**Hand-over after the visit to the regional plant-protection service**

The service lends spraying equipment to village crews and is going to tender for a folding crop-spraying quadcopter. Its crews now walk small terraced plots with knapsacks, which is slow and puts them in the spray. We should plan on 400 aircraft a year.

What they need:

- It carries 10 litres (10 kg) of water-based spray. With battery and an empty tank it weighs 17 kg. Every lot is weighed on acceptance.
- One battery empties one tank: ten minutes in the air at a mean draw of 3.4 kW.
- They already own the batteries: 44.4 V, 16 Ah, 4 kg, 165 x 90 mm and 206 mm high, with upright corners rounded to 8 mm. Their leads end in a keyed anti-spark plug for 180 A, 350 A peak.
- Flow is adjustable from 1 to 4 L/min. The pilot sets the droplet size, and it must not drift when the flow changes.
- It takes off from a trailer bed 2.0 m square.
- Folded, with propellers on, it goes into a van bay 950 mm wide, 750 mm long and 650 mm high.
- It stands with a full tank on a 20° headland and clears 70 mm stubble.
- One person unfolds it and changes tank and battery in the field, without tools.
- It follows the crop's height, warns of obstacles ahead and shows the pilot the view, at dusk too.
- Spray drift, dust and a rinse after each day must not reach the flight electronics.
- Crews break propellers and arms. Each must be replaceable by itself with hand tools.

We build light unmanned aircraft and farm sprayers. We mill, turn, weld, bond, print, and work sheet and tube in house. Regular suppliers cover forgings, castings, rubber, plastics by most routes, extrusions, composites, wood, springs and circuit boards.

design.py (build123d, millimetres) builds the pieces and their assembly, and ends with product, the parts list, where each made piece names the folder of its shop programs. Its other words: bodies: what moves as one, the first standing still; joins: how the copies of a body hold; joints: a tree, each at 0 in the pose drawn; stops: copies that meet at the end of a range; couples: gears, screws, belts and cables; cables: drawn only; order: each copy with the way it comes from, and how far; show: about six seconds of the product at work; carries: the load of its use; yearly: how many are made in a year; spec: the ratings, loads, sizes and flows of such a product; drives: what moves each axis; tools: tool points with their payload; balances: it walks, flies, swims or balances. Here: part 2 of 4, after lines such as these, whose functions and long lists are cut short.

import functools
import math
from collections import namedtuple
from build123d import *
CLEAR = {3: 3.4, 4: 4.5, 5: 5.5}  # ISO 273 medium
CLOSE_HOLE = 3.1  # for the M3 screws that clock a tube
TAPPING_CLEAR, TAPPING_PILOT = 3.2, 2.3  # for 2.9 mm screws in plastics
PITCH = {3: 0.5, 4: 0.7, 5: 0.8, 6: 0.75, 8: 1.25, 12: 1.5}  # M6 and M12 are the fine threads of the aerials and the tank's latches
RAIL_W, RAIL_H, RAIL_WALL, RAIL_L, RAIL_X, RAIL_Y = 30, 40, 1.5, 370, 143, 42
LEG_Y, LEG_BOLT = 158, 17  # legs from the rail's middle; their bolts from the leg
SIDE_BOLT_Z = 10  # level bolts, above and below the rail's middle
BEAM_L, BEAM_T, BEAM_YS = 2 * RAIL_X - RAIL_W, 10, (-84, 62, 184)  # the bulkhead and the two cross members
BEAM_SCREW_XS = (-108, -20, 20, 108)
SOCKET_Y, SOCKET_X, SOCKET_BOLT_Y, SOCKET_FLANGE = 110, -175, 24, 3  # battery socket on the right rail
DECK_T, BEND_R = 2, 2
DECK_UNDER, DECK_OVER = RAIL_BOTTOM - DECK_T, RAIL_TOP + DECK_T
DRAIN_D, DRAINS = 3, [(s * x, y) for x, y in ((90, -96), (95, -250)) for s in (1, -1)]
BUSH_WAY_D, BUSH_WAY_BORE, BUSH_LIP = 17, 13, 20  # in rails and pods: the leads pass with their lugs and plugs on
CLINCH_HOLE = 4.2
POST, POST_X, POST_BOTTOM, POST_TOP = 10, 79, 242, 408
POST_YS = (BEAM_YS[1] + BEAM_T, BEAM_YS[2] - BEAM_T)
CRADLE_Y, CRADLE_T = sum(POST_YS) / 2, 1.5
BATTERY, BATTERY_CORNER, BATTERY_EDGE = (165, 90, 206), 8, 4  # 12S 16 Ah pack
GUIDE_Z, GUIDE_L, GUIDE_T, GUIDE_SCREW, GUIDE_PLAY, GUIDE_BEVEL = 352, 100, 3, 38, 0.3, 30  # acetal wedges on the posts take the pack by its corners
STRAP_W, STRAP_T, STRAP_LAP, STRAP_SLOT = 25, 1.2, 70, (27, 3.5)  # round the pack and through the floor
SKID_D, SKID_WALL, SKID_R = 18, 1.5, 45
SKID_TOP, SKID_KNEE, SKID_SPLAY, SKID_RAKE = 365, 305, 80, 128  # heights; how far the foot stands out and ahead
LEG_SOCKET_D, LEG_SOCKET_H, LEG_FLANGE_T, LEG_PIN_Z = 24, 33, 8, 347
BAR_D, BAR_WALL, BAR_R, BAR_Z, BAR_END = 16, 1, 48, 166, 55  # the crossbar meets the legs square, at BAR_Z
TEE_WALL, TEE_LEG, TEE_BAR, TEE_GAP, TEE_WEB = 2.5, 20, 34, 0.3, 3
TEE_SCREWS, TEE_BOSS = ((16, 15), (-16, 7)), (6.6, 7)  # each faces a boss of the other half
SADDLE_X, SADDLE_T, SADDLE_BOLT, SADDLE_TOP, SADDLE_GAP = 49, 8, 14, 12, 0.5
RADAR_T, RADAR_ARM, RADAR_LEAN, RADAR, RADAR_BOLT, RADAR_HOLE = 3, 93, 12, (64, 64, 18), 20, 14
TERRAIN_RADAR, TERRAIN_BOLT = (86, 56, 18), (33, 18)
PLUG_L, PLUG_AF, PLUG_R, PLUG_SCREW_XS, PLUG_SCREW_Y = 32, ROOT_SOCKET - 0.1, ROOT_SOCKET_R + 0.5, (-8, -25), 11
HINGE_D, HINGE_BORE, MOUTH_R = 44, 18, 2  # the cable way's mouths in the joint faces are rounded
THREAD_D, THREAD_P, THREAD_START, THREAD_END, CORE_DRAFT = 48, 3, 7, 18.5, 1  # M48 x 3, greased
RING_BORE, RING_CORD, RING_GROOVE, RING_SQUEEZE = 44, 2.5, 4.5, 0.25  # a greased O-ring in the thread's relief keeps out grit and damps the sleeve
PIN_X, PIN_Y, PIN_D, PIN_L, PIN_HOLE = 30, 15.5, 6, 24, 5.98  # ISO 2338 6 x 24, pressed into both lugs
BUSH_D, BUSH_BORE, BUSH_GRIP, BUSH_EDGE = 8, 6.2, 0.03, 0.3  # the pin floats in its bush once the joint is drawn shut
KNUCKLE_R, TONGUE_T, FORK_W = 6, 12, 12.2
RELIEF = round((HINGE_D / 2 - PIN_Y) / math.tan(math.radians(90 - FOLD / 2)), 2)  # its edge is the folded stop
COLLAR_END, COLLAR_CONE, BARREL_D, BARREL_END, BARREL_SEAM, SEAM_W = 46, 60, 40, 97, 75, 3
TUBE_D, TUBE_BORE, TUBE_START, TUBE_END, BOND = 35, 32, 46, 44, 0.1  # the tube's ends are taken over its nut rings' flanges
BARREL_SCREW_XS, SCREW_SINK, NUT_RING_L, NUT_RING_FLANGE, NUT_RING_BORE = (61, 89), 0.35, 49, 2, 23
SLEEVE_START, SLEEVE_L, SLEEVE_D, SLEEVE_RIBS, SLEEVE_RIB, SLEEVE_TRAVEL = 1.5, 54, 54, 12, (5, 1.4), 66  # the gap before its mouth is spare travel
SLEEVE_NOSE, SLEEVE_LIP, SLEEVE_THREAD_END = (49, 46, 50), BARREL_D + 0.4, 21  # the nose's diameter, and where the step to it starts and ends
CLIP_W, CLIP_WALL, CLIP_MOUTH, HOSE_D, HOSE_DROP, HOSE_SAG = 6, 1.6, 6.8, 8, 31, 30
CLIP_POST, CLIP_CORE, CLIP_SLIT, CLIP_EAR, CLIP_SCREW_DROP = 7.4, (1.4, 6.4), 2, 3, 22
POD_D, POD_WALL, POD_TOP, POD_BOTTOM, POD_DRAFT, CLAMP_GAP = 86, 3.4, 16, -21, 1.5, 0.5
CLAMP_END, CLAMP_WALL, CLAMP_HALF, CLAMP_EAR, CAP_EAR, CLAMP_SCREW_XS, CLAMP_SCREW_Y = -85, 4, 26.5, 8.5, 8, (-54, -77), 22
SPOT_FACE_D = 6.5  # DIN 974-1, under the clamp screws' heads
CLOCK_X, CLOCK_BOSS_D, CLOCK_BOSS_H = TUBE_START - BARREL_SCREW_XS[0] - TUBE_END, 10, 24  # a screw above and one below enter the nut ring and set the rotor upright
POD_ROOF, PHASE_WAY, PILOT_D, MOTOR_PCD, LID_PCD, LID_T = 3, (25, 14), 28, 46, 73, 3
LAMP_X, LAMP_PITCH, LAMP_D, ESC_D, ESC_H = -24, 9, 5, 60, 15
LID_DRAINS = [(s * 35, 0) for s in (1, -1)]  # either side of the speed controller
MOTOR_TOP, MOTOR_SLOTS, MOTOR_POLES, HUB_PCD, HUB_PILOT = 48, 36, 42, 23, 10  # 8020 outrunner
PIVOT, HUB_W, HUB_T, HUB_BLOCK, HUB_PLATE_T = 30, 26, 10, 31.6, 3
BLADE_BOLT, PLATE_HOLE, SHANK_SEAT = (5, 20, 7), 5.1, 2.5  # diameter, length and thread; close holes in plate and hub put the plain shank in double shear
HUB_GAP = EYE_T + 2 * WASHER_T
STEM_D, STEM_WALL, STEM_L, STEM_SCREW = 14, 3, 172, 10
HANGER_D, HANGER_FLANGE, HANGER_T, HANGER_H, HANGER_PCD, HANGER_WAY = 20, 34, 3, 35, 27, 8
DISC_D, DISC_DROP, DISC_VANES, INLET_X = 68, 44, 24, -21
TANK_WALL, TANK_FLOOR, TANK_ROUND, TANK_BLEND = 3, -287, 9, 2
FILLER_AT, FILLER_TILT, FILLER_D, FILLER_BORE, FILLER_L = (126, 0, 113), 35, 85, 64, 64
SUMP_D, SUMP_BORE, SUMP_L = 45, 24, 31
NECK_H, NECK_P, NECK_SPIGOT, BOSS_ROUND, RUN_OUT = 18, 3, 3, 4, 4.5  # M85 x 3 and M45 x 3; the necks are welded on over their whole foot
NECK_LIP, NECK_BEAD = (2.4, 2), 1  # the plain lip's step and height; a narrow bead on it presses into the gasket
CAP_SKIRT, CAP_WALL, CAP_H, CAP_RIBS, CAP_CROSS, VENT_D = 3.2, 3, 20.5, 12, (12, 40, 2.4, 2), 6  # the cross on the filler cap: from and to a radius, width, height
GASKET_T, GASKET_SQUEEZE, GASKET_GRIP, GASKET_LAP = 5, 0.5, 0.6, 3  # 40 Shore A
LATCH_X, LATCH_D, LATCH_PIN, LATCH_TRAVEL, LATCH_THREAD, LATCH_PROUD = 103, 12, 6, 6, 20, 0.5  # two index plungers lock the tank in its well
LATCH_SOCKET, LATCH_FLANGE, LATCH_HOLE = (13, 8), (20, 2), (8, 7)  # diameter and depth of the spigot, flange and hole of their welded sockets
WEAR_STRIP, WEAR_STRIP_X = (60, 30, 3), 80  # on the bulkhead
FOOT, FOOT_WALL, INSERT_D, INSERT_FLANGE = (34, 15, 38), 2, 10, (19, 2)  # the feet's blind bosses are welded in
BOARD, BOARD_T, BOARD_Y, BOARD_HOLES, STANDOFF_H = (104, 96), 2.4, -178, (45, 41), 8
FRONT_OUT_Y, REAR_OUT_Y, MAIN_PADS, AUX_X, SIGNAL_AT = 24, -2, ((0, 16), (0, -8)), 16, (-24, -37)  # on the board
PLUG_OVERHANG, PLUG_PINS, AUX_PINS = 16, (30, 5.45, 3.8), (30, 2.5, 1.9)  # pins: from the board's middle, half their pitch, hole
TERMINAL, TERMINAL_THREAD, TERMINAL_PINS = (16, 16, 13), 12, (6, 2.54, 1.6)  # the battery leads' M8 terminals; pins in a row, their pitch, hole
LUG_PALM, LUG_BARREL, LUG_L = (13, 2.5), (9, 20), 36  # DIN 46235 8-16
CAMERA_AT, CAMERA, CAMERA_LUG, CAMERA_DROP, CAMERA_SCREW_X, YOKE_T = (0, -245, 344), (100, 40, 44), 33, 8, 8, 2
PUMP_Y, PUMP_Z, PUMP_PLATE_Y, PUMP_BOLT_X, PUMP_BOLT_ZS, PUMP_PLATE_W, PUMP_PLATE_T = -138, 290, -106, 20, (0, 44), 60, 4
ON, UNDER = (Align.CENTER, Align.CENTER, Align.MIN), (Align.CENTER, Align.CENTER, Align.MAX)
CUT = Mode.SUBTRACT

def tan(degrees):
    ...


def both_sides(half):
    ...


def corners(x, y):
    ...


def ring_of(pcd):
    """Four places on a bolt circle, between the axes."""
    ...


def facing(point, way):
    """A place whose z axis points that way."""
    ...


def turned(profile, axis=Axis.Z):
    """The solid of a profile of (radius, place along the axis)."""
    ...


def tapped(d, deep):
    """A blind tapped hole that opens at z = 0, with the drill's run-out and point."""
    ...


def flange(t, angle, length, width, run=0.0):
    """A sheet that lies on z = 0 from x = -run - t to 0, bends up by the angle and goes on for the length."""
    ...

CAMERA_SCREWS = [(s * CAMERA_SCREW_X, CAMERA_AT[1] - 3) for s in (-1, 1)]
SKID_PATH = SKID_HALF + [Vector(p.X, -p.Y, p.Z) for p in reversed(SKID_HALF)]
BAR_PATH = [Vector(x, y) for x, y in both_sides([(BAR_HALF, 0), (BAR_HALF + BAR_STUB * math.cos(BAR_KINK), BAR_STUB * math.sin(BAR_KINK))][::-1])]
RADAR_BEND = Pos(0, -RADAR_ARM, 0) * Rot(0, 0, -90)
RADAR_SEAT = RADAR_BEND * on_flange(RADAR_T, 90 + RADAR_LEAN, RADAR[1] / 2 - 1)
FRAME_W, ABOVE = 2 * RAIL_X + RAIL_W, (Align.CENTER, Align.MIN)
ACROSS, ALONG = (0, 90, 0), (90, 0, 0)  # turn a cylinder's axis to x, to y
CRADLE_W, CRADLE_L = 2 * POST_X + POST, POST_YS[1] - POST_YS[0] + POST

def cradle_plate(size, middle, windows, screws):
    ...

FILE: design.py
def make_cradle_floor():
    slots = [(0, s * (BATTERY[1] + STRAP_SLOT[1]) / 2, *STRAP_SLOT) for s in (-1, 1)]
    return cradle_plate((CRADLE_W, CRADLE_L), (0, 0), [(x, 0, 36, 66) for x in (-50, 0, 50)] + slots, corners(POST_X, (CRADLE_L - POST) / 2))


def guide_section():
    """About the front left post: a leaf on its outer face, and a wedge that faces the pack's corner."""
    corner = Vector(BATTERY[0] / 2 - BATTERY_CORNER - POST_X, CRADLE_Y - BATTERY[1] / 2 + BATTERY_CORNER - POST_YS[0])
    face, side, back = corner.Y - corner.X - (BATTERY_CORNER + GUIDE_PLAY) * math.sqrt(2), POST / 2, POST / 2 + GUIDE_T
    return [(side, -side), (back, -side), (back, back - 2 + face), (back - 2, back - 2 + face), (side + 1 - face, side + 1), (side + 1 - face, side), (side, side)]


GUIDE_SCREWS = [facing((POST / 2 + GUIDE_T, 0, s * GUIDE_SCREW), (1, 0, 0)) for s in (-1, 1)]


def make_battery_guide():
    """Both ends slope toward the pack, so that one piece leads it in at any corner."""
    with BuildPart() as p:
        with BuildSketch():
            Polygon(*guide_section(), align=None)
        extrude(amount=GUIDE_L, both=True)
        for s in (1, -1):
            split(bisect_by=Plane((0, 0, s * GUIDE_L / 2), z_dir=(-tan(GUIDE_BEVEL), tan(GUIDE_BEVEL), s)), keep=Keep.BOTTOM)
        with Locations(*GUIDE_SCREWS):
            Cylinder(CLEAR[3] / 2, GUIDE_T, align=UNDER, mode=CUT)
    return p.part


# ---------------------------------------------------------------- landing gear
LEG_BORE, LEG_EAR_R = SKID_D + 0.1, 6


def leg_flange():
    with BuildSketch() as s:
        Circle(LEG_SOCKET_D / 2)
        SlotCenterToCenter(2 * LEG_BOLT, 2 * LEG_EAR_R, rotation=90)
        fillet([v for v in s.vertices() if abs(abs(v.X) - LEG_EAR_R) < 0.01 and abs(v.Y) < LEG_BOLT - 1], 8)
    return s.sketch


def make_leg_socket():
    with BuildPart() as p:
        extrude(leg_flange(), amount=-LEG_FLANGE_T)
        Cylinder(LEG_SOCKET_D / 2, LEG_SOCKET_H, align=UNDER)
        with Locations((0, 0, SKID_TOP - DECK_UNDER)):
            Cylinder(LEG_BORE / 2, LEG_SOCKET_H, align=UNDER, mode=CUT)
        chamfer(p.faces().sort_by(Axis.Z)[0].edges(), 0.5)
        with Locations((0, LEG_BOLT), (0, -LEG_BOLT)):
            Cylinder(5 / 2, LEG_FLANGE_T, align=UNDER, mode=CUT)
        with Locations((0, 0, LEG_PIN_Z - DECK_UNDER)):
            Cylinder(CLEAR[4] / 2, 2 * LEG_SOCKET_D, rotation=ACROSS, mode=CUT)
    return p.part


def bent_tube(path, radius, d, wall):
    with BuildPart() as p:
        with BuildLine():
            FilletPolyline(*path, radius=radius)
        with BuildSketch(Plane(path[0], z_dir=path[1] - path[0])):
            Circle(d / 2)
            Circle(d / 2 - wall, mode=CUT)
        sweep()
    return p.part


def make_skid():
    with BuildPart() as p:
        add(bent_tube(SKID_PATH, SKID_R, SKID_D, SKID_WALL))
        with Locations((0, LEG_Y, LEG_PIN_Z), (0, -LEG_Y, LEG_PIN_Z)):
            Cylinder(CLEAR[4] / 2, 2 * SKID_D, rotation=ACROSS, mode=CUT)
    return p.part


def make_crossbar():
    return bent_tube(BAR_PATH, BAR_R, BAR_D, BAR_WALL)


def tee_envelope():
    """The drafted ends of a clamp half."""
    with BuildPart() as p:
        with BuildSketch(Plane.XY.offset(TEE_GAP)):
            with Locations((TEE_BAR, 0)):
                Rectangle(2 * TEE_BAR, 2 * TEE_LEG, align=(Align.MAX, Align.CENTER))
        extrude(amount=SKID_D, taper=2)
    return p.part


def tee_tubes(grow):
    with BuildPart() as p:
        Cylinder(SKID_D / 2 + grow, 3 * TEE_LEG, rotation=ALONG)
        Cylinder(BAR_D / 2 + grow, 2 * TEE_BAR, rotation=ACROSS, align=ON)
        add(tee_envelope(), mode=Mode.INTERSECT)
    return p.part


def make_tee_clamp():
    """One of two like halves; the leg lies along y, the crossbar along x."""
    with BuildPart() as p:
        with BuildSketch(Plane.XY.offset(TEE_GAP)) as web:
            (x, _), (back, y) = TEE_SCREWS
            half = [(back - 4, y + 4), (-8, y + 4), (-5, TEE_LEG - 1), (x + 4, TEE_LEG - 1), (x + 12, 5)]
            Polygon(*[(u, -v) for u, v in half], *half[::-1], align=None)
            fillet([v for v in web.vertices() if v.X < back or abs(v.X - x - 4) < 0.01], 3)
        extrude(amount=TEE_WEB)
        add(tee_tubes(TEE_WALL))
        add(tee_tubes(0), mode=CUT)
        with Locations(*[(x, y, TEE_GAP) for x, y in TEE_SCREWS]):
            Cylinder(TAPPING_CLEAR / 2, TEE_WEB, align=ON, mode=CUT)
        with Locations(*[(x, -y, TEE_GAP) for x, y in TEE_SCREWS]):
            d, high = TEE_BOSS
            Cone(d / 2, d / 2 - high * tan(1.5), high, align=ON)
            Cone(TAPPING_PILOT / 2 + high * tan(0.6), TAPPING_PILOT / 2, high, align=ON, mode=CUT)
    return p.part


SADDLE_FOOT = SADDLE_GAP - BAR_D / 2
SADDLE_EAR = 5  # height of the screws' seats above the crossbar's axis


def make_radar_saddle():
    with BuildPart() as p:
        with BuildSketch() as s:
            with Locations((0, SADDLE_FOOT)):
                Rectangle(2 * SADDLE_BOLT + 10, SADDLE_EAR - SADDLE_FOOT, align=(Align.CENTER, Align.MIN))
            with Locations((0, SADDLE_EAR)):
                SlotOverall(BAR_D + 5, 2 * (SADDLE_TOP - SADDLE_EAR))
            with Locations((0, -BAR_D / 2)):
                SlotCenterToCenter(BAR_D, BAR_D, rotation=90, mode=CUT)
        extrude(amount=SADDLE_T)
        with Locations(*[(s * SADDLE_BOLT, 0, SADDLE_T / 2) for s in (-1, 1)]):
            Cylinder(CLEAR[3] / 2, 2 * BAR_D, rotation=ALONG, mode=CUT)
    return p.part


def make_radar_bracket():
    wide, narrow = SADDLE_X + 6, RADAR[0] / 2 - 4
    with BuildPart() as p:
        with BuildSketch() as flat:
            Polygon(*both_sides([(narrow, 2 - RADAR_ARM), (narrow, -58), (wide, -25), (wide, 25)]), align=None)
            fillet([v for v in flat.vertices() if v.Y > -60], 5)
            for d, places in ((3, corners(SADDLE_X, SADDLE_BOLT)), (CLEAR[3], corners(*TERRAIN_BOLT))):
                with Locations(*places):
                    Circle(d / 2, mode=CUT)
            with Locations((0, -55)):
                RectangleRounded(30, 40, 6, mode=CUT)
        extrude(amount=RADAR_T)
        with Locations(RADAR_BEND):
            add(flange(RADAR_T, 90 + RADAR_LEAN, RADAR[1] - 5, 2 * narrow))
        with Locations(RADAR_SEAT):
            Cylinder(RADAR_HOLE / 2, RADAR_T, align=UNDER, mode=CUT)
            with Locations(*corners(RADAR_BOLT, RADAR_BOLT)):
                Cylinder(CLEAR[3] / 2, RADAR_T, align=UNDER, mode=CUT)
    return p.part


# ---------------------------------------------------------------- arm hinge
PLUG_TAPS, PLUG_TAP_DEEP = [facing((x, y, z), (0, 0, z)) for x in PLUG_SCREW_XS for y, z in corners(PLUG_SCREW_Y, PLUG_AF / 2)], 9.5
LEAD_IN = 1  # chamfer on ends that go into something


def grooved(x, wide, d):
    return turned([(d / 2, x - wide / 2), (HINGE_D, x - wide / 2), (HINGE_D, x + wide / 2), (d / 2, x + wide / 2)], Axis.X)


def collar(r):
    """The point of the collar's cone at a radius."""
    return r, COLLAR_END + (HINGE_D / 2 - r) / tan(COLLAR_CONE)


HINGE_ROOT_PROFILE = [(THREAD_D / 2, -PLUG_L), (THREAD_D / 2, THREAD_END - (THREAD_D - HINGE_D) / 2), (HINGE_D / 2, THREAD_END), (HINGE_D / 2, PIN_X + KNUCKLE_R)]
RING_SEAT = (THREAD_START - RING_GROOVE / 2, RING_GROOVE, RING_BORE)  # middle, width, diameter


def bore_mouth(way, arc):
    """What rounding takes off the cable way's mouth, starting on the side away from the pin."""
    r = HINGE_BORE / 2 + MOUTH_R
    with BuildPart() as p:
        with BuildSketch(Plane.XZ):
            with Locations((PIN_X - way * MOUTH_R / 2, r / 2)):
                Rectangle(MOUTH_R, r)
            with Locations((PIN_X - way * MOUTH_R, r)):
                Circle(MOUTH_R, mode=CUT)
        revolve(axis=Axis.X, revolution_arc=arc)
    return p.part


def knuckle(way):
    """All beyond the joint face but the half-round knuckle, for the half that ends toward this way."""
    with BuildPart() as p:
        with BuildSketch():
            with Locations((PIN_X + way * KNUCKLE_R, 0)):
                Rectangle(2 * KNUCKLE_R, 2 * HINGE_D)
            with Locations((PIN_X, PIN_Y)):
                Circle(KNUCKLE_R, mode=CUT)
        extrude(amount=HINGE_D, both=True)
    return p.part


def make_hinge_root():
    with BuildPart() as p:
        with BuildSketch(Plane.YZ):
            RectangleRounded(PLUG_AF, PLUG_AF, PLUG_R)
        extrude(amount=-PLUG_L)
        add(turned([(0, 0), (THREAD_D / 2, 0), *HINGE_ROOT_PROFILE[1:], (0, PIN_X + KNUCKLE_R)], Axis.X))
        Cylinder(HINGE_BORE / 2, 4 * PLUG_L, rotation=ACROSS, mode=CUT)
        chamfer(p.faces().sort_by(Axis.X)[0].edges(), LEAD_IN)
        add(grooved(*RING_SEAT), mode=CUT)
        add(knuckle(1), mode=CUT)
        add(bore_mouth(1, 360), mode=CUT)
        with Locations((PIN_X - RELIEF, 0, 0)):
            Box(HINGE_D, HINGE_D, FORK_W, align=(Align.MIN, Align.MIN, Align.CENTER), mode=CUT)
        with Locations((PIN_X, PIN_Y)):
            Cylinder(PIN_HOLE / 2, HINGE_D, mode=CUT)
        with Locations(*PLUG_TAPS):
            add(tapped(4, PLUG_TAP_DEEP), mode=CUT)
    return p.part


BUSH_R = (BUSH_D + BUSH_GRIP) / 2
BUSH_PROFILE = [(BUSH_R - BUSH_EDGE, TONGUE_T), (BUSH_R, TONGUE_T - BUSH_EDGE), (BUSH_R, BUSH_EDGE), (BUSH_R - BUSH_EDGE, 0)]


def make_hinge_bush():
    return turned([*BUSH_PROFILE, (BUSH_BORE / 2, 0), (BUSH_BORE / 2, TONGUE_T)])


BARREL_SCREWS = [facing((x, s * (BARREL_D / 2 - SCREW_SINK), 0), (0, s, 0)) for x in BARREL_SCREW_XS for s in (-1, 1)]
SINK_D = 6.72  # head of an ISO 10642 M3
BARREL_PROFILE = [(HINGE_D / 2, PIN_X - KNUCKLE_R), collar(HINGE_D / 2), collar(BARREL_D / 2), (BARREL_D / 2, BARREL_END - LEAD_IN), (BARREL_D / 2 - LEAD_IN, BARREL_END)]
BARREL_INSIDE = [((TUBE_D + BOND) / 2 + 0.5, BARREL_END), ((TUBE_D + BOND) / 2, BARREL_END - 0.5), ((TUBE_D + BOND) / 2, TUBE_START), (HINGE_BORE / 2 + LEAD_IN, TUBE_START),
                 (HINGE_BORE / 2, TUBE_START - LEAD_IN), (HINGE_BORE / 2, PIN_X - KNUCKLE_R)]
BARREL_GROOVE = (BARREL_SEAM, SEAM_W, BARREL_D - 1.2)


def make_hinge_barrel():
    with BuildPart() as p:
        add(turned(BARREL_PROFILE + BARREL_INSIDE, Axis.X))
        add(grooved(*BARREL_GROOVE), mode=CUT)
        add(knuckle(-1), mode=CUT)
        add(bore_mouth(-1, 180), mode=CUT)
        for way, align in ((1, Align.MIN), (-1, Align.MAX)):
            with Locations((PIN_X + RELIEF, 0, way * TONGUE_T / 2)):
                Box(HINGE_D, HINGE_D, HINGE_D, align=(Align.MAX, Align.MIN, align), mode=CUT)
        with Locations((PIN_X, PIN_Y)):
            Cylinder(BUSH_D / 2, HINGE_D, mode=CUT)
        with Locations(*BARREL_SCREWS):
            add(turned([(0, 1), (SINK_D / 2 + 1, 1), (CLEAR[3] / 2, (CLEAR[3] - SINK_D) / 2), (CLEAR[3] / 2, -5), (0, -5)]), mode=CUT)
    return p.part


NUT_RING_D, NUT_RING_TAPS = TUBE_BORE - BOND, [x - TUBE_START for x in BARREL_SCREW_XS]
NUT_RING_PROFILE = [(TUBE_D / 2 - BOND, 0), (TUBE_D / 2 - BOND, NUT_RING_FLANGE), (NUT_RING_D / 2, NUT_RING_FLANGE), (NUT_RING_D / 2, NUT_RING_L - 0.5), (NUT_RING_D / 2 - 0.5, NUT_RING_L)]
NUT_RING_MOUTH = [(NUT_RING_BORE / 2 + 2 * LEAD_IN, NUT_RING_L), (NUT_RING_BORE / 2, NUT_RING_L - 3 * LEAD_IN)]


def make_nut_ring():
    """Bonded into each end of a carbon tube up to its flange, with a screw through to clock it; it backs the wall and takes the screws"""
    with BuildPart() as p:
        add(turned([*NUT_RING_PROFILE, *NUT_RING_MOUTH, (NUT_RING_BORE / 2, 0)], Axis.X))
        with Locations(*[(x, 0) for x in NUT_RING_TAPS]):
            Cylinder(3 / 2, 2 * NUT_RING_D, rotation=ALONG, mode=CUT)
    return p.part


SLEEVE_MOUTH, SLEEVE_CORE, SLEEVE_THREAD_START = RING_BORE / 2 + RING_CORD - RING_SQUEEZE, round(THREAD_D / 2 - 0.54 * THREAD_P, 2), THREAD_START - SLEEVE_START
SLEEVE_ENTRY = [(SLEEVE_MOUTH + 0.6, 0), (SLEEVE_MOUTH, 1.6), (SLEEVE_MOUTH, SLEEVE_THREAD_START)]
SLEEVE_SEAT = [*[(r, collar(r)[1] - SLEEVE_START) for r in (SLEEVE_CORE, SLEEVE_LIP / 2)], (SLEEVE_LIP / 2, SLEEVE_L)]
SLEEVE_BORE = [*SLEEVE_ENTRY, (THREAD_D / 2, SLEEVE_THREAD_START), (THREAD_D / 2, SLEEVE_THREAD_END), (SLEEVE_CORE, SLEEVE_THREAD_END), *SLEEVE_SEAT]


def ribs(radius, taper, count, size, length, ramp):
    """Grip ribs on a cone that narrows upward by the taper."""
    wide, high = size
    with BuildPart() as rib:
        for z, tall in ((0, high), (length - ramp, high), (length, 0.2)):
            r, w = radius - z * taper, wide / 2 - z * tan(0.6)
            with BuildSketch(Plane.XY.offset(z)):
                Polygon((r - 1, -w), (r + tall, 0.8 - w), (r + tall, w - 0.8), (r - 1, w), align=None)
        loft(ruled=True)
    return [Rot(0, 0, 360 * k / count) * rib.part for k in range(count)]


def make_lock_sleeve(bore=tuple(SLEEVE_BORE)):
    r, taper, (nose, step, step_end) = SLEEVE_D / 2, tan(1.2), SLEEVE_NOSE
    with BuildPart() as p:
        add(turned([*bore, (nose / 2 - 0.5, SLEEVE_L), (nose / 2, step_end), (r - step * taper, step), (r, 0)]))
        add(ribs(r, taper, SLEEVE_RIBS, SLEEVE_RIB, step - 2, 8))
    return p.part


CLIP_SCREW, CLIP_POST_FACE = (facing((x, -CLIP_SCREW_DROP, 0), (-1, 0, 0)) for x in (-CLIP_POST / 2 - CLIP_SLIT - CLIP_EAR, -CLIP_POST / 2))
CLIP_HOLES = [(CLIP_SCREW, TAPPING_CLEAR, CLIP_EAR), (CLIP_POST_FACE, TAPPING_PILOT, CLIP_POST)]


def clip_moulding():
    """A slit band that one screw draws tight on the arm tube, with an open eye that the hose snaps into."""
    hanging = (Align.MAX, Align.MAX)
    with BuildPart() as p:
        with BuildSketch():
            Circle(TUBE_D / 2 + CLIP_WALL)
            Rectangle(CLIP_POST, HOSE_DROP, align=(Align.CENTER, Align.MAX))
            with Locations((0, -CLIP_SCREW_DROP - 0.3)):
                RectangleRounded(*CLIP_CORE, 0.6, mode=CUT)
            with Locations((-CLIP_POST / 2 - CLIP_SLIT, 0)):
                Rectangle(CLIP_EAR, CLIP_SCREW_DROP + 3.5, align=hanging)
            with Locations((-CLIP_POST / 2, 0)):
                Rectangle(CLIP_SLIT, CLIP_SCREW_DROP, align=hanging, mode=CUT)
            with Locations((0, -HOSE_DROP)):
                Circle(HOSE_D / 2 + CLIP_WALL)
                Circle(HOSE_D / 2, mode=CUT)
                Rectangle(CLIP_MOUTH, HOSE_D, align=(Align.CENTER, Align.MAX), mode=CUT)
            Circle(TUBE_D / 2, mode=CUT)
        extrude(amount=CLIP_W / 2, both=True)
    return p.part


def make_hose_clip():
    with BuildPart() as p:
        add(clip_moulding())
        for place, d, deep in CLIP_HOLES:
            with Locations(place):
                Cylinder(d / 2, deep, align=UNDER, mode=CUT)
    return p.part


# ---------------------------------------------------------------- motor pod
CLAMP_SCREWS = [(x, s * CLAMP_SCREW_Y) for x in CLAMP_SCREW_XS for s in (-1, 1)]
LID_TAP_DEEP, CAP_END = 7, -TUBE_END - 3
CLOCK_SEAT = Pos(CLOCK_X, 0, CLOCK_BOSS_H)


def clamp_envelope(inner):
    """The drafted ends of a clamp half, from the open end to x = inner."""
    with BuildPart() as p:
        with BuildSketch(Plane.XY.offset(CLAMP_GAP)):
            with Locations(((CLAMP_END + inner) / 2, 0)):
                RectangleRounded(inner - CLAMP_END, 2 * CLAMP_HALF, 4)
        extrude(amount=TUBE_D, taper=POD_DRAFT + 0.5)
    return p.part


def clamp_half(inner, ear):
    with BuildPart() as p:
        with BuildSketch(Plane.YZ.offset(CLAMP_END - 1)) as section:
            Circle(TUBE_D / 2 + CLAMP_WALL)
            Rectangle(2 * CLAMP_HALF + 2, 2 * (CLAMP_GAP + ear))
            fillet([v for v in section.vertices() if 1 < abs(v.Y) and abs(v.X) < CLAMP_HALF], 1.5)
        extrude(amount=inner - CLAMP_END + 2)
        with Locations((CLOCK_X, 0)):
            Cone(CLOCK_BOSS_D / 2 + CLOCK_BOSS_H * tan(2 * POD_DRAFT), CLOCK_BOSS_D / 2, CLOCK_BOSS_H, align=ON)
        add(clamp_envelope(inner), mode=Mode.INTERSECT)
    return p.part


def trough(inner):
    with BuildPart() as p:
        with Locations((CLAMP_END - 1, 0, 0)):
            Cylinder(TUBE_D / 2, -CLAMP_END, rotation=ACROSS, align=ON)
        add(clamp_envelope(inner), mode=Mode.INTERSECT)
    return p.part


def pod_room():
    """The room for the speed controller, less the lid's bosses."""
    r, roof, lean = POD_D / 2 - POD_WALL, POD_TOP - POD_ROOF, tan(POD_DRAFT)
    with BuildPart() as p:
        add(turned([(0, POD_BOTTOM), (r - POD_BOTTOM * lean, POD_BOTTOM), (r - roof * lean, roof), (0, roof)]))
        fillet(p.edges().sort_by(Axis.Z)[-1], 1.5)
        with Locations(*[(x, y, POD_BOTTOM) for x, y in ring_of(LID_PCD)]):
            Cone(3.2, 3.2 + (roof - POD_BOTTOM) * lean, roof - POD_BOTTOM, align=ON, mode=CUT)
        with Locations(*[Rot(0, 0, 45 + 90 * k) * Pos(LID_PCD / 2 + 3.2, 0, POD_BOTTOM) for k in range(4)]):
            Cone(3.2, 3.2 + (roof - POD_BOTTOM) * lean, roof - POD_BOTTOM, align=ON, mode=CUT)
    return p.part


def pod_casting(stock=0.0):
    r, lean = POD_D / 2, tan(POD_DRAFT)
    with BuildPart() as p:
        top = POD_TOP + stock
        add(turned([(0, POD_BOTTOM), (r - (CLAMP_GAP - POD_BOTTOM) * lean, POD_BOTTOM), (r, CLAMP_GAP), (r - (top - CLAMP_GAP) * lean, top), (0, top)]))
        with BuildPart(mode=Mode.PRIVATE) as clamp:
            add(clamp_half(-30, CLAMP_EAR))
            with Locations((0, 0, top)):  # clear of the motor
                Cone(r + 0.5, r + 1, TUBE_D / 4, align=ON, mode=CUT)
        add(clamp.part)
        add(trough(-TUBE_END + 0.6), mode=CUT)
        add(pod_room(), mode=CUT)
    return p.part


def make_motor_pod():
    with BuildPart() as p:
        add(pod_casting())
        for places, d in ((ring_of(MOTOR_PCD), CLEAR[4]), ([(0, 0)], PILOT_D), ([(PHASE_WAY[0], 0)], PHASE_WAY[1])):
            with Locations(*[(x, y, POD_TOP) for x, y in places]):
                Cylinder(d / 2, POD_ROOF, align=UNDER, mode=CUT)
        with Locations(*CLAMP_SCREWS):
            Cylinder(CLEAR[3] / 2, 2 * CLAMP_EAR, align=ON, mode=CUT)
            with Locations((0, 0, CLAMP_GAP + CLAMP_EAR)):
                Cylinder(SPOT_FACE_D / 2, CLAMP_EAR, align=ON, mode=CUT)
        with Locations(CLOCK_SEAT):
            Hole(CLOSE_HOLE / 2)
        with Locations((-POD_D / 2, 0, 0)):
            Cylinder(BUSH_WAY_D / 2, 4 * POD_WALL, rotation=ACROSS, mode=CUT)
        with Locations(*[facing((x, y, POD_BOTTOM), (0, 0, -1)) for x, y in ring_of(LID_PCD)]):
            add(tapped(3, LID_TAP_DEEP), mode=CUT)
    return p.part


def cap_casting():
    with BuildPart() as p:
        add(clamp_half(CAP_END, CAP_EAR))
        add(trough(CAP_END), mode=CUT)
    return p.part


def make_clamp_cap():
    with BuildPart() as p:
        add(cap_casting())
        with Locations(*CLAMP_SCREWS):
            Cylinder(3 / 2, 2 * CAP_EAR, align=ON, mode=CUT)
        with Locations(CLOCK_SEAT):
            Hole(CLOSE_HOLE / 2)
    return p.part


LAMPS = [(LAMP_X, k * LAMP_PITCH) for k in (-1, 0, 1)]


def pod_lid(holes):
    with BuildPart() as p:
        with BuildSketch():
            Circle(POD_D / 2 - 1.5)
            for d, places in [(CLEAR[3], ring_of(LID_PCD)), (LAMP_D + 0.5, LAMPS), (DRAIN_D, LID_DRAINS), *holes]:
                with Locations(*places):
                    Circle(d / 2, mode=CUT)
        extrude(amount=LID_T)
    return p.part


def make_front_pod_lid():
    return pod_lid([])


def make_rear_pod_lid():
    return pod_lid([(HANGER_WAY, [(0, 0)]), (CLINCH_HOLE, ring_of(HANGER_PCD))])


# ---------------------------------------------------------------- propeller hub
HUB_PILOT_H = 4


def hub_outline():
    with BuildSketch() as s:
        SlotCenterToCenter(2 * PIVOT, HUB_W)
    return s.sketch


def make_hub():
    """The block's faces stop the blades where they fold."""
    with BuildPart() as p:
        extrude(hub_outline(), amount=HUB_T)
        Box(HUB_BLOCK, HUB_W, HUB_T + HUB_GAP, align=ON)
        for places, d in (([(PIVOT, 0), (-PIVOT, 0)], 5), (ring_of(HUB_PCD), CLEAR[3]), ([(0, 0)], HUB_PILOT)):
            with Locations(*places):
                Hole(d / 2)
        with Locations((PIVOT, 0, HUB_T), (-PIVOT, 0, HUB_T)):
            Cylinder(PLATE_HOLE / 2, SHANK_SEAT, align=UNDER, mode=CUT)
    return p.part


def make_hub_plate():
    with BuildPart() as p:
        with BuildSketch():
            add(hub_outline())
            for places, d in (([(PIVOT, 0), (-PIVOT, 0)], PLATE_HOLE), (ring_of(HUB_PCD), CLEAR[3]), ([(0, 0)], HUB_PILOT)):
                with Locations(*places):
                    Circle(d / 2, mode=CUT)
        extrude(amount=HUB_PLATE_T)
    return p.part


# ---------------------------------------------------------------- atomizer stem
STEM_BORE, HANGER_PIN = STEM_D + 0.1, HANGER_T + 2 * STEM_SCREW
HANGER_PROFILE = [(HANGER_FLANGE / 2, 0), (HANGER_FLANGE / 2, -HANGER_T), (HANGER_D / 2, -HANGER_T), (HANGER_D / 2, 0.5 - HANGER_H), (HANGER_D / 2 - 0.5, -HANGER_H)]
HANGER_INSIDE = [(STEM_BORE / 2 + 0.5, -HANGER_H), (STEM_BORE / 2, 0.5 - HANGER_H), (STEM_BORE / 2, -HANGER_T), (HANGER_WAY / 2, -HANGER_T), (HANGER_WAY / 2, 0)]
STEM_PINS = (HANGER_T - HANGER_PIN, STEM_SCREW - STEM_L)


def make_stem_hanger():
    with BuildPart() as p:
        add(turned(HANGER_PROFILE + HANGER_INSIDE))
        with Locations(*ring_of(HANGER_PCD)):
            Cylinder(CLEAR[3] / 2, HANGER_T, align=UNDER, mode=CUT)
        with Locations((0, 0, -HANGER_PIN)):
            Cylinder(CLEAR[3] / 2, HANGER_D, rotation=ACROSS, align=ON, mode=CUT)
    return p.part


def make_stem():
    """Each end is bonded in its socket, and a screw secures it."""
    with BuildPart() as p:
        Cylinder(STEM_D / 2, STEM_L, align=UNDER)
        Cylinder(STEM_D / 2 - STEM_WALL, STEM_L, align=UNDER, mode=CUT)
        with Locations(*[(0, 0, z) for z in STEM_PINS]):
            Cylinder(3 / 2, STEM_D, rotation=ACROSS, align=ON, mode=CUT)
    return p.part


# ---------------------------------------------------------------- tank fittings
CAP_DEEP = CAP_H - CAP_WALL


def neck_profile(d, bore):
    """From the bead at the bore to the foot."""
    (step, high), bead = NECK_LIP, bore / 2 + NECK_BEAD
    return [(bead, 0), (bead + NECK_BEAD / 2, -NECK_BEAD), (d / 2 - step, -NECK_BEAD), (d / 2 - step, -high), (d / 2, -high - step / 2), (d / 2, -NECK_H)]


def neck(d, bore):
    """Its mouth is at z = 0; the spigot centres it in the tank's wall."""
    spigot, end = bore / 2 + NECK_SPIGOT, -NECK_H - TANK_WALL
    return turned([*neck_profile(d, bore), (spigot, -NECK_H), (spigot, end), (bore / 2, end), (bore / 2, 0)])


def make_filler_neck():
    return neck(FILLER_D, FILLER_BORE)


def make_sump_neck():
    return neck(SUMP_D, SUMP_BORE)


def cap_bore(d, threaded=True):
    """From the cap's floor to its rim."""
    core = lambda z: (d / 2 - 0.6 * NECK_P + (CAP_DEEP - z) * tan(CORE_DRAFT), z)
    end = CAP_DEEP - RUN_OUT
    return [core(CAP_DEEP), core(end), (d / 2, end), (d / 2, 0)] if threaded else [core(CAP_DEEP), core(0)]


def screw_cap(d, vent, threaded):
    r, taper = d / 2 + CAP_SKIRT, tan(1.2)
    with BuildPart() as p:
        add(turned([(r, 0), (r - CAP_H * taper, CAP_H), (vent / 2, CAP_H), (vent / 2, CAP_DEEP), *cap_bore(d, threaded)]))
        fillet(p.edges().filter_by(GeomType.CIRCLE).group_by(Axis.Z)[-1].sort_by(SortBy.RADIUS)[-1], 2)
        add(ribs(r, taper, CAP_RIBS, (4, 1.8), CAP_H - 3, 3))
    return p.part


def make_filler_cap(threaded=True):
    start, end, wide, high = CAP_CROSS
    with BuildPart() as p:
        add(screw_cap(FILLER_D, VENT_D, threaded))
        with BuildSketch(Plane.XY.offset(CAP_H)):
            with PolarLocations((start + end) / 2, 4):
                SlotOverall(end - start, wide)
        extrude(amount=high, taper=5)
    return p.part


def make_sump_cap(threaded=True):
    return screw_cap(SUMP_D, 0, threaded)


def gasket_d(d):
    """A little larger than the cap's floor, so that it stays in."""
    return 2 * cap_bore(d)[0][0] + GASKET_GRIP


def gasket(d, bore):
    with BuildPart() as p:
        Cylinder(gasket_d(d) / 2, GASKET_T, align=UNDER)
        Hole(bore / 2 - GASKET_LAP)
    return p.part


def make_filler_gasket():
    return gasket(FILLER_D, FILLER_BORE)


def make_sump_gasket():
    return gasket(SUMP_D, SUMP_BORE)


def make_latch_socket():
    """Its flange is spin-welded to the tank's back; the hole is blind."""
    (d, long), (rim, t), (bore, deep) = LATCH_SOCKET, LATCH_FLANGE, LATCH_HOLE
    return turned([(0, t - deep), (bore / 2, t - deep), (bore / 2, t), (rim / 2, t), (rim / 2, 0), (d / 2, 0), (d / 2, -long), (0, -long)])


FOOT_ROOF = 2.5


def foot_body(inset):
    """Stands on z = 0, and narrows toward the tank for draft."""
    with BuildPart() as p:
        with BuildSketch():
            RectangleRounded(FOOT[0] - 2 * inset, FOOT[1] - 2 * inset, 4 - inset)
        extrude(amount=FOOT[2] - FOOT_ROOF * bool(inset), taper=1)
        fillet(p.edges().group_by(Axis.Z)[-1], 1 if inset else 2.5)
    return p.part


def make_tank_foot():
    with BuildPart() as p:
        add(foot_body(0))
        add(foot_body(FOOT_WALL), mode=CUT)
        Hole(CLEAR[4] / 2)
    return p.part


# ---------------------------------------------------------------- brackets and board
YOKE_GAP, YOKE_NOSE, YOKE_R = CAMERA_LUG + 2 * 0.8, 16, CAMERA_DROP - 0.2
YOKE_DROP = DECK_UNDER - CAMERA_AT[2]


def make_camera_yoke():
    """Drawn upside down, the pivot above the origin. The cheeks' square corners and backs stop the camera."""
    bend = BEND_R * YOKE_T / DECK_T
    with BuildPart() as p:
        for turn in (0, 180):
            with Locations(Rot(0, 0, turn) * Pos(YOKE_GAP / 2 - bend, 0, 0)):
                add(flange(YOKE_T, 90, 2 * YOKE_DROP, 4 * YOKE_NOSE, run=YOKE_GAP / 2 - bend))
        with BuildSketch(Plane.YZ) as cheek:
            Polygon((-YOKE_NOSE, -1), (YOKE_R, -1), (YOKE_R, YOKE_DROP + YOKE_R), (-YOKE_NOSE, YOKE_DROP + YOKE_R), align=None)
            fillet(cheek.vertices().group_by(Axis.Y)[-1].sort_by(Axis.X)[-1], YOKE_R)
            with Locations((0, YOKE_DROP)):
                Circle(CLEAR[4] / 2, mode=CUT)
        extrude(amount=YOKE_GAP, both=True, mode=Mode.INTERSECT)
        with Locations(*[(x, y - CAMERA_AT[1]) for x, y in CAMERA_SCREWS]):
            Hole(CLEAR[3] / 2)
    return p.part


PUMP_BEND = Pos(0, PUMP_PLATE_Y + (BEND_R / DECK_T + 1) * PUMP_PLATE_T, 0) * Rot(0, 0, -90)
PUMP_BRACKET_AT = Pos(0, 0, DECK_UNDER) * Rot(0, 180, 0)

PUMP_SCREWS = [facing((s * PUMP_BOLT_X, PUMP_PLATE_Y + PUMP_PLATE_T, PUMP_Z + z), (0, 1, 0)) for s in (-1, 1) for z in PUMP_BOLT_ZS]


def make_pump_bracket():
    """Drawn upside down"""
    with BuildPart() as p:
        with Locations(PUMP_BEND):
            add(flange(PUMP_PLATE_T, 90, DECK_UNDER - PUMP_Z, PUMP_PLATE_W, run=BEAM_YS[0] - PUMP_PLATE_Y - PUMP_PLATE_T - 2))
        with Locations(*[(x, BEAM_YS[0]) for x in BEAM_SCREW_XS[1:3]], *[PUMP_BRACKET_AT.inverse() * at for at in PUMP_SCREWS]):
            Cylinder(CLEAR[4] / 2, 3 * PUMP_PLATE_T, mode=CUT)
    return p.part


def make_power_board():
    with BuildPart() as p:
        with BuildSketch():
            RectangleRounded(*BOARD, 4)
            pins = [(x, out + y) for out in (FRONT_OUT_Y, REAR_OUT_Y) for x, y in corners(*PLUG_PINS[:2])]
            aux = [(s * AUX_X + k * AUX_PINS[1], AUX_PINS[0]) for s, k in corners(1, 1)]
            for d, places in ((3.2, corners(*BOARD_HOLES)), (PLUG_PINS[2], pins), (AUX_PINS[2], aux)):
                with Locations(*places):
                    Circle(d / 2, mode=CUT)
            count, pitch, d = TERMINAL_PINS
            with Locations(*MAIN_PADS):
                with GridLocations(pitch, pitch, count, count):
                    Circle(d / 2, mode=CUT)
        extrude(amount=BOARD_T)
    return p.part


# ---------------------------------------------------------------- bought: fasteners
KEY, BUTTON_KEY = {3: 2.5, 4: 3, 5: 4}, {3: 2, 4: 2.5, 8: 5}  # hexagon keys of ISO 4762, and of ISO 7380 and 10642


def screw(profile, key, top, deep):
    with BuildPart() as p:
        add(turned(profile))
        with BuildSketch(Plane.XY.offset(top)):
            RegularPolygon(key / 2, 6, major_radius=False)
        extrude(amount=-deep, mode=CUT)
    return p.part


def shank(d, length):
    return [(0, -length), (0.38 * d, -length), (d / 2, 0.12 * d - length)]


def cap_screw(d, length):
    """ISO 4762"""
    r = {3: 5.5, 4: 7, 5: 8.5}[d] / 2
    return screw([*shank(d, length), (d / 2, 0), (r, 0), (r, 0.9 * d), (0.9 * r, d), (0, d)], KEY[d], d, 0.55 * d)


def button_screw(d, length):
    """ISO 7380"""
    r, h = 0.95 * d, 0.55 * d
    return screw([*shank(d, length), (d / 2, 0), (r, 0), (r, 0.15 * h), (0.9 * r, 0.4 * h), (0.68 * r, 0.76 * h), (0.42 * r, h), (0, h)], BUTTON_KEY[d], h, 0.6 * h)


def sunk_screw(d, length):
    """ISO 10642"""
    return screw([*shank(d, length), (d / 2, (d - SINK_D) / 2), (SINK_D / 2, 0), (0, 0)], BUTTON_KEY[d], 0, 1.1)


def tapping_screw(d, length):
    """Pan head, cuts its own thread in plastics."""
    r, h = 0.95 * d, 0.83 * d
    return screw([(0, -length), (0.1 * d, -length), (d / 2, 0.8 * d - length), (d / 2, 0), (r, 0), (r, 0.58 * h), (0.65 * r, h), (0, h)], 2, h, 0.6 * h)


def hexagon(flats, high, bore):
    with BuildPart() as p:
        with BuildSketch():
            RegularPolygon(flats / 2, 6, major_radius=False)
            Circle(bore / 2, mode=CUT)
        extrude(amount=high)
    return p.part


LOCK_NUTS = {3: (5.5, 2.4, 4), 4: (7, 3.2, 5), 5: (8, 3.2, 5)}  # across flats, height of the steel, whole height


def lock_nut(d):
    """ISO 10511 and DIN 985, with a nylon insert"""
    flats, steel, high = LOCK_NUTS[d]
    with BuildPart() as p:
        add(hexagon(flats, steel, d))
        add(turned([(d / 2, steel), (0.47 * flats, steel), (0.4 * flats, high), (d / 2, high)]))
    return p.part


def make_standoff():
    flats = 5.5
    with BuildPart() as p:
        Cylinder(0.59 * flats, STANDOFF_H, align=ON)
        chamfer(p.edges().filter_by(GeomType.CIRCLE), 0.08 * flats)
        with BuildSketch():
            RegularPolygon(flats / 2, 6, major_radius=False, rotation=30)
        extrude(amount=STANDOFF_H, mode=Mode.INTERSECT)
        Hole(3 / 2)
    return p.part


def ring(bore, d, high):
    return turned([(bore / 2, 0), (d / 2, 0), (d / 2, high), (bore / 2, high)])


def fastener(name):
    kind, size = name.split()
    kinds = {"ISO4762": cap_screw, "ISO7380": button_screw, "ISO10642": sunk_screw, "TAPPING": tapping_screw, "ISO10511": lock_nut, "DIN985": lock_nut}
    return kinds[kind](*map(float, size.lstrip("M").split("x")))


def make_clinch_nut():
    return turned([(1.5, -0.9), (CLINCH_HOLE / 2, -0.9), (CLINCH_HOLE / 2, 0), (3.15, 0), (3.15, 1.5), (1.5, 1.5)])


def make_hinge_pin():
    with BuildPart() as p:
        Cylinder(PIN_D / 2, PIN_L, align=ON)
        chamfer(p.edges().filter_by(GeomType.CIRCLE), PIN_D / 10)
    return p.part


LATCH_HEX, LATCH_KNOB, LATCH_NUT = (14, 7), (25, 24), (18, 6)  # across and high


def make_latch_body():
    """Origin under the hexagon; the pin points down."""
    with BuildPart() as p:
        Cylinder(LATCH_D / 2, LATCH_THREAD, align=UNDER)
        chamfer(p.edges().sort_by(Axis.Z)[0], 0.6 * PITCH[LATCH_D])
        add(hexagon(*LATCH_HEX, LATCH_PIN))
        Hole(LATCH_PIN / 2 + 0.03)
    return p.part


def make_latch_pin():
    r, high, low = LATCH_KNOB[0] / 2, LATCH_KNOB[1], LATCH_HEX[1] + 0.3
    with BuildPart() as p:
        with Locations((0, 0, low)):
            Cylinder(LATCH_PIN / 2, low + LATCH_THREAD + LATCH_TRAVEL, align=UNDER)
        chamfer(p.edges().sort_by(Axis.Z)[0], 0.5)
        with BuildSketch(Plane.XZ):
            with BuildLine():
                waist = Spline((0.62 * r, low), (0.94 * r, low + 0.55 * high), tangents=((-0.1, 1), (1, 0.9)))
                rim = ThreePointArc(waist @ 1, (r, low + 0.65 * high), (0.93 * r, low + 0.76 * high))
                crown = Spline(rim @ 1, (0, low + high), tangents=((-0.6, 0.5), (-1, 0)))
                Polyline(crown @ 1, (0, low), waist @ 0)
            make_face()
        revolve(axis=Axis.Z)
    return p.part


def make_latch_nut():
    """ISO 4035, fine thread"""
    flats, high = LATCH_NUT
    with BuildPart() as p:
        add(hexagon(flats, high, LATCH_D))
        add(turned([(0, 0), (flats / 2, 0), (0.7 * flats, high / 2), (flats / 2, high), (0, high)]), mode=Mode.INTERSECT)
    return p.part


def make_sleeve_ring():
    with BuildPart() as p:
        Torus((RING_BORE + RING_CORD) / 2, RING_CORD / 2)
    return p.part


def grommet(hole, bore, panel, lip):
    """The panel lies from z = 0 down."""
    with BuildPart() as p:
        with Locations((0, 0, 1), (0, 0, -panel - 1)):
            Cylinder(lip / 2, 2)
        fillet(p.edges(), 0.8)
        Cylinder(hole / 2, panel, align=UNDER)
        Hole(bore / 2)
        rims = p.edges().filter_by(GeomType.CIRCLE).filter_by(lambda e: abs(e.radius - bore / 2) < 0.01).sort_by(Axis.Z)
        fillet([rims[0], rims[-1]], 0.4)
    return p.part


INSERT_DEEP = 10


def make_tank_insert():
    """Its flange is spin-welded to the tank's floor; the thread is blind."""
    (d, t), r = INSERT_FLANGE, INSERT_D / 2
    return turned([(2, -t), (d / 2, -t), (d / 2, 0), (r, 0), (r, INSERT_DEEP), (0, INSERT_DEEP), (0, INSERT_DEEP - t), (2, INSERT_DEEP - t)])


def arm_tube(reach):
    """Both ends are drilled in one jig: level holes for the barrel, upright ones for the pod."""
    start, end = TUBE_START + NUT_RING_FLANGE, reach - TUBE_END - NUT_RING_FLANGE
    with BuildPart() as p:
        add(turned([(TUBE_BORE / 2, start), (TUBE_D / 2, start), (TUBE_D / 2, end), (TUBE_BORE / 2, end)], Axis.X))
        with Locations(*[Location((x, 0, 0), ALONG) for x in BARREL_SCREW_XS], Pos(reach + CLOCK_X, 0, 0)):
            Cylinder(CLOSE_HOLE / 2, 2 * TUBE_D, mode=CUT)
    return p.part


# ---------------------------------------------------------------- bought: drives
BEARING, BEARING_ZS, STATOR, MAGNET_T = (12, 24, 6), (17, 33), (80, 23, 43), 1.3  # 6901; stator's diameter, bottom and top
AIR_GAP, FLUX_RING_ZS = 0.4, (POD_TOP + 4.5, STATOR[2] + 2)  # the bell's skirt is a steel ring, which closes the magnets' flux
FLUX_RING_R = STATOR[0] / 2 + AIR_GAP + MAGNET_T
BASE_TOP, BELL_BOSS = POD_TOP + 6, 40


def make_motor_base():
    seat, low = BEARING[1] / 2, POD_TOP - 2
    with BuildPart() as p:
        add(turned([(seat, low), (PILOT_D / 2 - 0.05, low), (PILOT_D / 2 - 0.05, POD_TOP), (POD_D / 2 - 0.5, POD_TOP), (POD_D / 2 - 0.5, POD_TOP + 3), (36, POD_TOP + 3), (30, BASE_TOP), (14, BASE_TOP), (14, 39),
                    (seat, 39), (seat, BEARING_ZS[1]), (seat - 1.5, BEARING_ZS[1]), (seat - 1.5, BEARING_ZS[0] + BEARING[2]), (seat, BEARING_ZS[0] + BEARING[2])]))
        with Locations(*ring_of(MOTOR_PCD)):
            Hole(4 / 2, depth=MOTOR_TOP)
        with Locations((PHASE_WAY[0], 0)):
            Hole(PHASE_WAY[1] / 2 - 2, depth=MOTOR_TOP)
    return p.part


def make_motor_stator():
    d, low, high = STATOR
    with BuildPart() as p:
        with BuildSketch(Plane.XY.offset(low)):
            Circle(29)
            with PolarLocations((29 + d / 2) / 2 - 0.6, MOTOR_SLOTS):  # the wound teeth
                Rectangle(d / 2 - 28, 4.2)
            with PolarLocations(20, 6, start_angle=30):
                Circle(4, mode=CUT)
            Circle(14, mode=CUT)
        extrude(amount=high - low)
    return p.part


def make_motor_magnets():
    _, low, high = STATOR
    with BuildPart() as p:
        with Locations((0, 0, FLUX_RING_ZS[0])):
            add(ring(2 * FLUX_RING_R, POD_D, FLUX_RING_ZS[1] - FLUX_RING_ZS[0]))
        with BuildSketch(Plane.XY.offset(low)):
            with PolarLocations(FLUX_RING_R - MAGNET_T / 2, MOTOR_POLES):
                Rectangle(MAGNET_T, 4.8)
        extrude(amount=high - low)
    return p.part


def make_motor_bell():
    r, shaft, rim = POD_D / 2, BEARING[0] / 2, FLUX_RING_ZS[1]
    with BuildPart() as p:
        add(turned([(0, BEARING_ZS[0] - 1.6), (shaft + 1.5, BEARING_ZS[0] - 1.6), (shaft + 1.5, BEARING_ZS[0]), (shaft, BEARING_ZS[0]), (shaft, 39), (shaft + 1.5, 39), (shaft + 1.5, BELL_BOSS + 0.5), (13.8, BELL_BOSS + 0.5),
                    (13.8, STATOR[2] + 1), (16, MOTOR_TOP - 2.5), (r - 2.5, MOTOR_TOP - 2.5), (r - 2.5, STATOR[2]), (FLUX_RING_R, STATOR[2]), (FLUX_RING_R, rim),
                    (r, rim), (r, MOTOR_TOP - 2), (r - 2, MOTOR_TOP), (HUB_PILOT / 2 - 0.03, MOTOR_TOP),
                    (HUB_PILOT / 2 - 0.03, MOTOR_TOP + HUB_PILOT_H - 0.5), (HUB_PILOT / 2 - 0.5, MOTOR_TOP + HUB_PILOT_H), (0, MOTOR_TOP + HUB_PILOT_H)]))
        with Locations(*ring_of(HUB_PCD)):
            Hole(3 / 2, depth=2 * MOTOR_TOP)
    return p.part


ESC_TERMINAL, ESC_BLOCK, ESC_RECESS, ESC_BULLETS = -26, (12, 20, 13), 3, ((-4.5, 6), (4.5, 5))  # the bullet sockets differ in size, which keys them


def make_speed_controller():
    with BuildPart() as p:
        with Locations((0, 0, POD_BOTTOM)):
            Cylinder(ESC_D / 2, ESC_H, align=ON)
            fillet(p.edges().sort_by(Axis.Z)[-1], 2)
            Cylinder(HANGER_FLANGE / 2, ESC_RECESS, align=ON, mode=CUT)
            with Locations(*LAMPS):
                Cylinder(LAMP_D / 2, LID_T + 1, align=UNDER)
        with Locations((ESC_TERMINAL, 0, POD_BOTTOM + ESC_H - 1)):
            Box(*ESC_BLOCK, align=(Align.MIN, Align.CENTER, Align.MIN))
        with BuildSketch(Plane.YZ.offset(ESC_TERMINAL)):
            for y, d in ESC_BULLETS:
                with Locations((y, -1)):
                    Circle(d / 2)
            with Locations((0, 3.8)):  # the signal plug
                Rectangle(8, 2.4)
        extrude(amount=9, mode=CUT)
    return p.part


HEAD_NECK, INLET_TOP = 18, -10


def make_atomizer_head():
    """Origin at the stem's end; one hose barb feeds the collar above the disc, the other is blind."""
    low = 2 - DISC_DROP
    with BuildPart() as p:
        add(turned([(0, 0), (STEM_BORE / 2, 0), (STEM_BORE / 2, HEAD_NECK), (HANGER_D / 2, HEAD_NECK), (HANGER_D / 2, 0), (13, -2), (15, -5), (15, -30), (26, -34), (26, -38), (12, low), (2.55, low), (2.55, -12), (0, -12)]))
        with Locations((INLET_X, 0, -35), (-INLET_X, 0, -35)):
            Cylinder(3.5, 35 + INLET_TOP, align=ON)
        with Locations((0, 0, STEM_SCREW)):
            Cylinder(CLEAR[3] / 2, HANGER_D, rotation=ACROSS, align=ON, mode=CUT)
    return p.part


def make_atomizer_disc():
    r, top = DISC_D / 2, -DISC_DROP
    with BuildPart() as p:
        add(turned([(0, -12.2), (2.5, -12.2), (2.5, top), (7, top), (7, top - 4), (r - 1, top - 2), (r, top - 2), (r, top - 4), (12, top - 9), (0, top - 9)]))
        with Locations((0, 0, top - 4)):
            with PolarLocations(r - 9, DISC_VANES):
                Box(15, 1, 5, rotation=(0, 0, 20), align=ON)
    return p.part


PUMP_OUT, PUMP_IN, PUMP_TOP = 46, -32, 68


def make_pump_body():
    """Diaphragm head below, motor can above; inlet down, outlet to the left."""
    back = PUMP_PLATE_Y - PUMP_Y
    with BuildPart() as p:
        with BuildSketch(Plane.XY.offset(-16)):
            RectangleRounded(56, 52, 10)
        extrude(amount=34)
        Cylinder(25, PUMP_TOP, align=ON)
        fillet(p.edges().sort_by(Axis.Z)[-1], 4)
        with Locations((0, back, sum(PUMP_BOLT_ZS) / 2)):
            Box(52, 9, PUMP_BOLT_ZS[1] + 12, align=(Align.CENTER, Align.MAX, Align.CENTER))
        Cylinder(10, -PUMP_IN, align=UNDER)
        Cylinder(9, PUMP_OUT, rotation=ACROSS, align=ON)
        add(turned([(0, -6), (9, -6), (9, 8), (4.05, 8), (4.05, 24), (22, 24), (22, PUMP_TOP - 4), (2, PUMP_TOP - 4), (2, PUMP_TOP), (0, PUMP_TOP)]), mode=CUT)
        with Locations(*[facing((s * PUMP_BOLT_X, back, z), (0, 1, 0)) for s in (-1, 1) for z in PUMP_BOLT_ZS]):
            Cylinder(4 / 2, 8, align=UNDER, mode=CUT)
    return p.part


def make_pump_rotor():
    with BuildPart() as p:
        add(turned([(0, 7.8), (4, 7.8), (4, 24.2), (20, 24.2), (20, PUMP_TOP - 8), (0, PUMP_TOP - 8)]))
        with Locations((1.5, 0, 7.8)):  # the eccentric that works the diaphragm
            Cylinder(6.5, 10, align=UNDER)
    return p.part


# ---------------------------------------------------------------- bought: supply and sensors
BATTERY_BOOT = Location((-64, SOCKET_Y - CRADLE_Y, BATTERY[2] - 4), (0, -35, 0))
BOOT_L, PLUG_TOP, SOCKET_TOP, SOCKET_BOTTOM = 18, 58, 16, -36


def make_battery():
    wide, deep, high = BATTERY
    with BuildPart() as p:
        with BuildSketch():
            RectangleRounded(wide, deep, BATTERY_CORNER)
        extrude(amount=high)
        fillet(p.edges().filter_by(Plane.XY), BATTERY_EDGE)
        with BuildSketch(Plane.XZ.offset(deep / 2), Plane.XZ.offset(-deep / 2)):  # sunk sides between the end caps
            with Locations((0, high / 2 - 4)):
                RectangleRounded(wide - 36, high - 50, 6)
        extrude(amount=1.5, both=True, mode=CUT)
        with Locations((-64, 14, high), (64, 14, high)):
            Box(22, 26, 9, align=ON)
        with BuildSketch(Plane.XZ.offset(-14)):  # carrying strap
            with BuildLine():
                ThreePointArc((-66, high + 7), (0, high + 24), (66, high + 7))
                ThreePointArc((-60, high + 7), (0, high + 21), (60, high + 7))
                Line((-66, high + 7), (-60, high + 7))
                Line((66, high + 7), (60, high + 7))
            make_face()
        extrude(amount=10, both=True)
        with Locations(BATTERY_BOOT):
            Cylinder(9, BOOT_L, align=ON)
    return p.part


def make_battery_strap():
    """Drawn about the pack; its ends lap on top, under the handle."""
    _, deep, high = BATTERY
    with BuildSketch() as girth:
        with Locations((0, -CRADLE_T)):
            Rectangle(deep, high + CRADLE_T, align=ABOVE)
        fillet(girth.vertices().group_by(Axis.Y)[-1], BATTERY_EDGE)
    with BuildPart() as p:
        with BuildSketch(Plane.YZ):
            add(girth.sketch)
            offset(amount=STRAP_T)
            with Locations((0, high)):
                Rectangle(STRAP_LAP, 2 * STRAP_T, align=ABOVE)
            add(girth.sketch, mode=CUT)
        extrude(amount=STRAP_W / 2, both=True)
    return p.part


def make_wear_strip():
    with BuildPart() as p:
        Box(*WEAR_STRIP, align=ON)
    return p.part


def make_battery_socket():
    """Origin on the plug's axis at the rail's middle height; the flange lies on the rail."""
    back = -RAIL_X - RAIL_W / 2 - SOCKET_X
    with BuildPart() as p:
        with Locations((back, 0, 0)):
            Box(SOCKET_FLANGE, 2 * SOCKET_BOLT_Y + 10, 2 * SIDE_BOLT_Z + 10, align=(Align.MAX, Align.CENTER, Align.CENTER))
            Box(back + 11, 40, 2 * SOCKET_TOP, align=(Align.MAX, Align.CENTER, Align.CENTER))
        with BuildSketch():
            RectangleRounded(15, 28, 5)
        extrude(amount=SOCKET_BOTTOM)
        with Locations((0, 0, SOCKET_TOP)):
            Box(12, 30, 14, align=UNDER, mode=CUT)
        with BuildSketch(Plane.YZ.offset(-11)):  # windows in the shroud
            for z, high in ((-3, 2), (-10, 5)):
                with Locations((0, z)):
                    SlotOverall(26, high)
        extrude(amount=2, mode=CUT)
        with Locations(*[(back, y, z) for y, z in corners(SOCKET_BOLT_Y, SIDE_BOLT_Z)]):
            Cylinder(CLEAR[3] / 2, 6, rotation=ACROSS, mode=CUT)
    return p.part


def make_battery_plug():
    with BuildPart() as p:
        with Locations((0, 0, SOCKET_TOP)):
            Box(12.04, 30.04, 14, align=UNDER)
        with BuildSketch(Plane.XY.offset(SOCKET_TOP)):
            RectangleRounded(18, 36, 5)
        extrude(amount=20)
        with BuildSketch(Plane.XY.offset(SOCKET_TOP + 20)):
            RectangleRounded(18, 36, 5)
        with BuildSketch(Plane.XY.offset(PLUG_TOP - 10)):
            RectangleRounded(16, 18, 7)
        loft()
        with BuildSketch(*[Plane.XY.offset(SOCKET_TOP + z) for z in (12, 15, 18)]):  # the grip's ribs
            RectangleRounded(20, 38, 6)
        extrude(amount=1.5)
    return p.part


def make_power_terminal():
    """Its pins are left out"""
    with BuildPart() as p:
        Box(*TERMINAL, align=ON)
        with Locations((0, 0, TERMINAL[2])):
            Hole(8 / 2, TERMINAL_THREAD)
    return p.part


def make_battery_lug():
    """Crimped on its lead, which leaves toward -x."""
    (wide, t), (d, long) = LUG_PALM, LUG_BARREL
    with BuildPart() as p:
        with BuildSketch():
            with Locations((-2, 0)):
                RectangleRounded(2 * (LUG_L - long), wide, 5)
            Circle(8.4 / 2, mode=CUT)
        extrude(amount=t)
        with Locations((-LUG_L, 0, d / 2 - 0.5)):
            Cylinder(d / 2, long, rotation=ACROSS, align=ON)
    return p.part


def board_plug(size):
    """A keyed plug in its board socket; its lead leaves at the origin's end, along x."""
    long, wide, high = size
    with BuildPart() as p:
        Box(long, wide, high, align=(Align.MAX, Align.CENTER, Align.MIN))
        chamfer(p.edges().filter_by(Axis.X).group_by(Axis.Z)[-1].sort_by(Axis.Y)[0], high / 4)
    return p.part
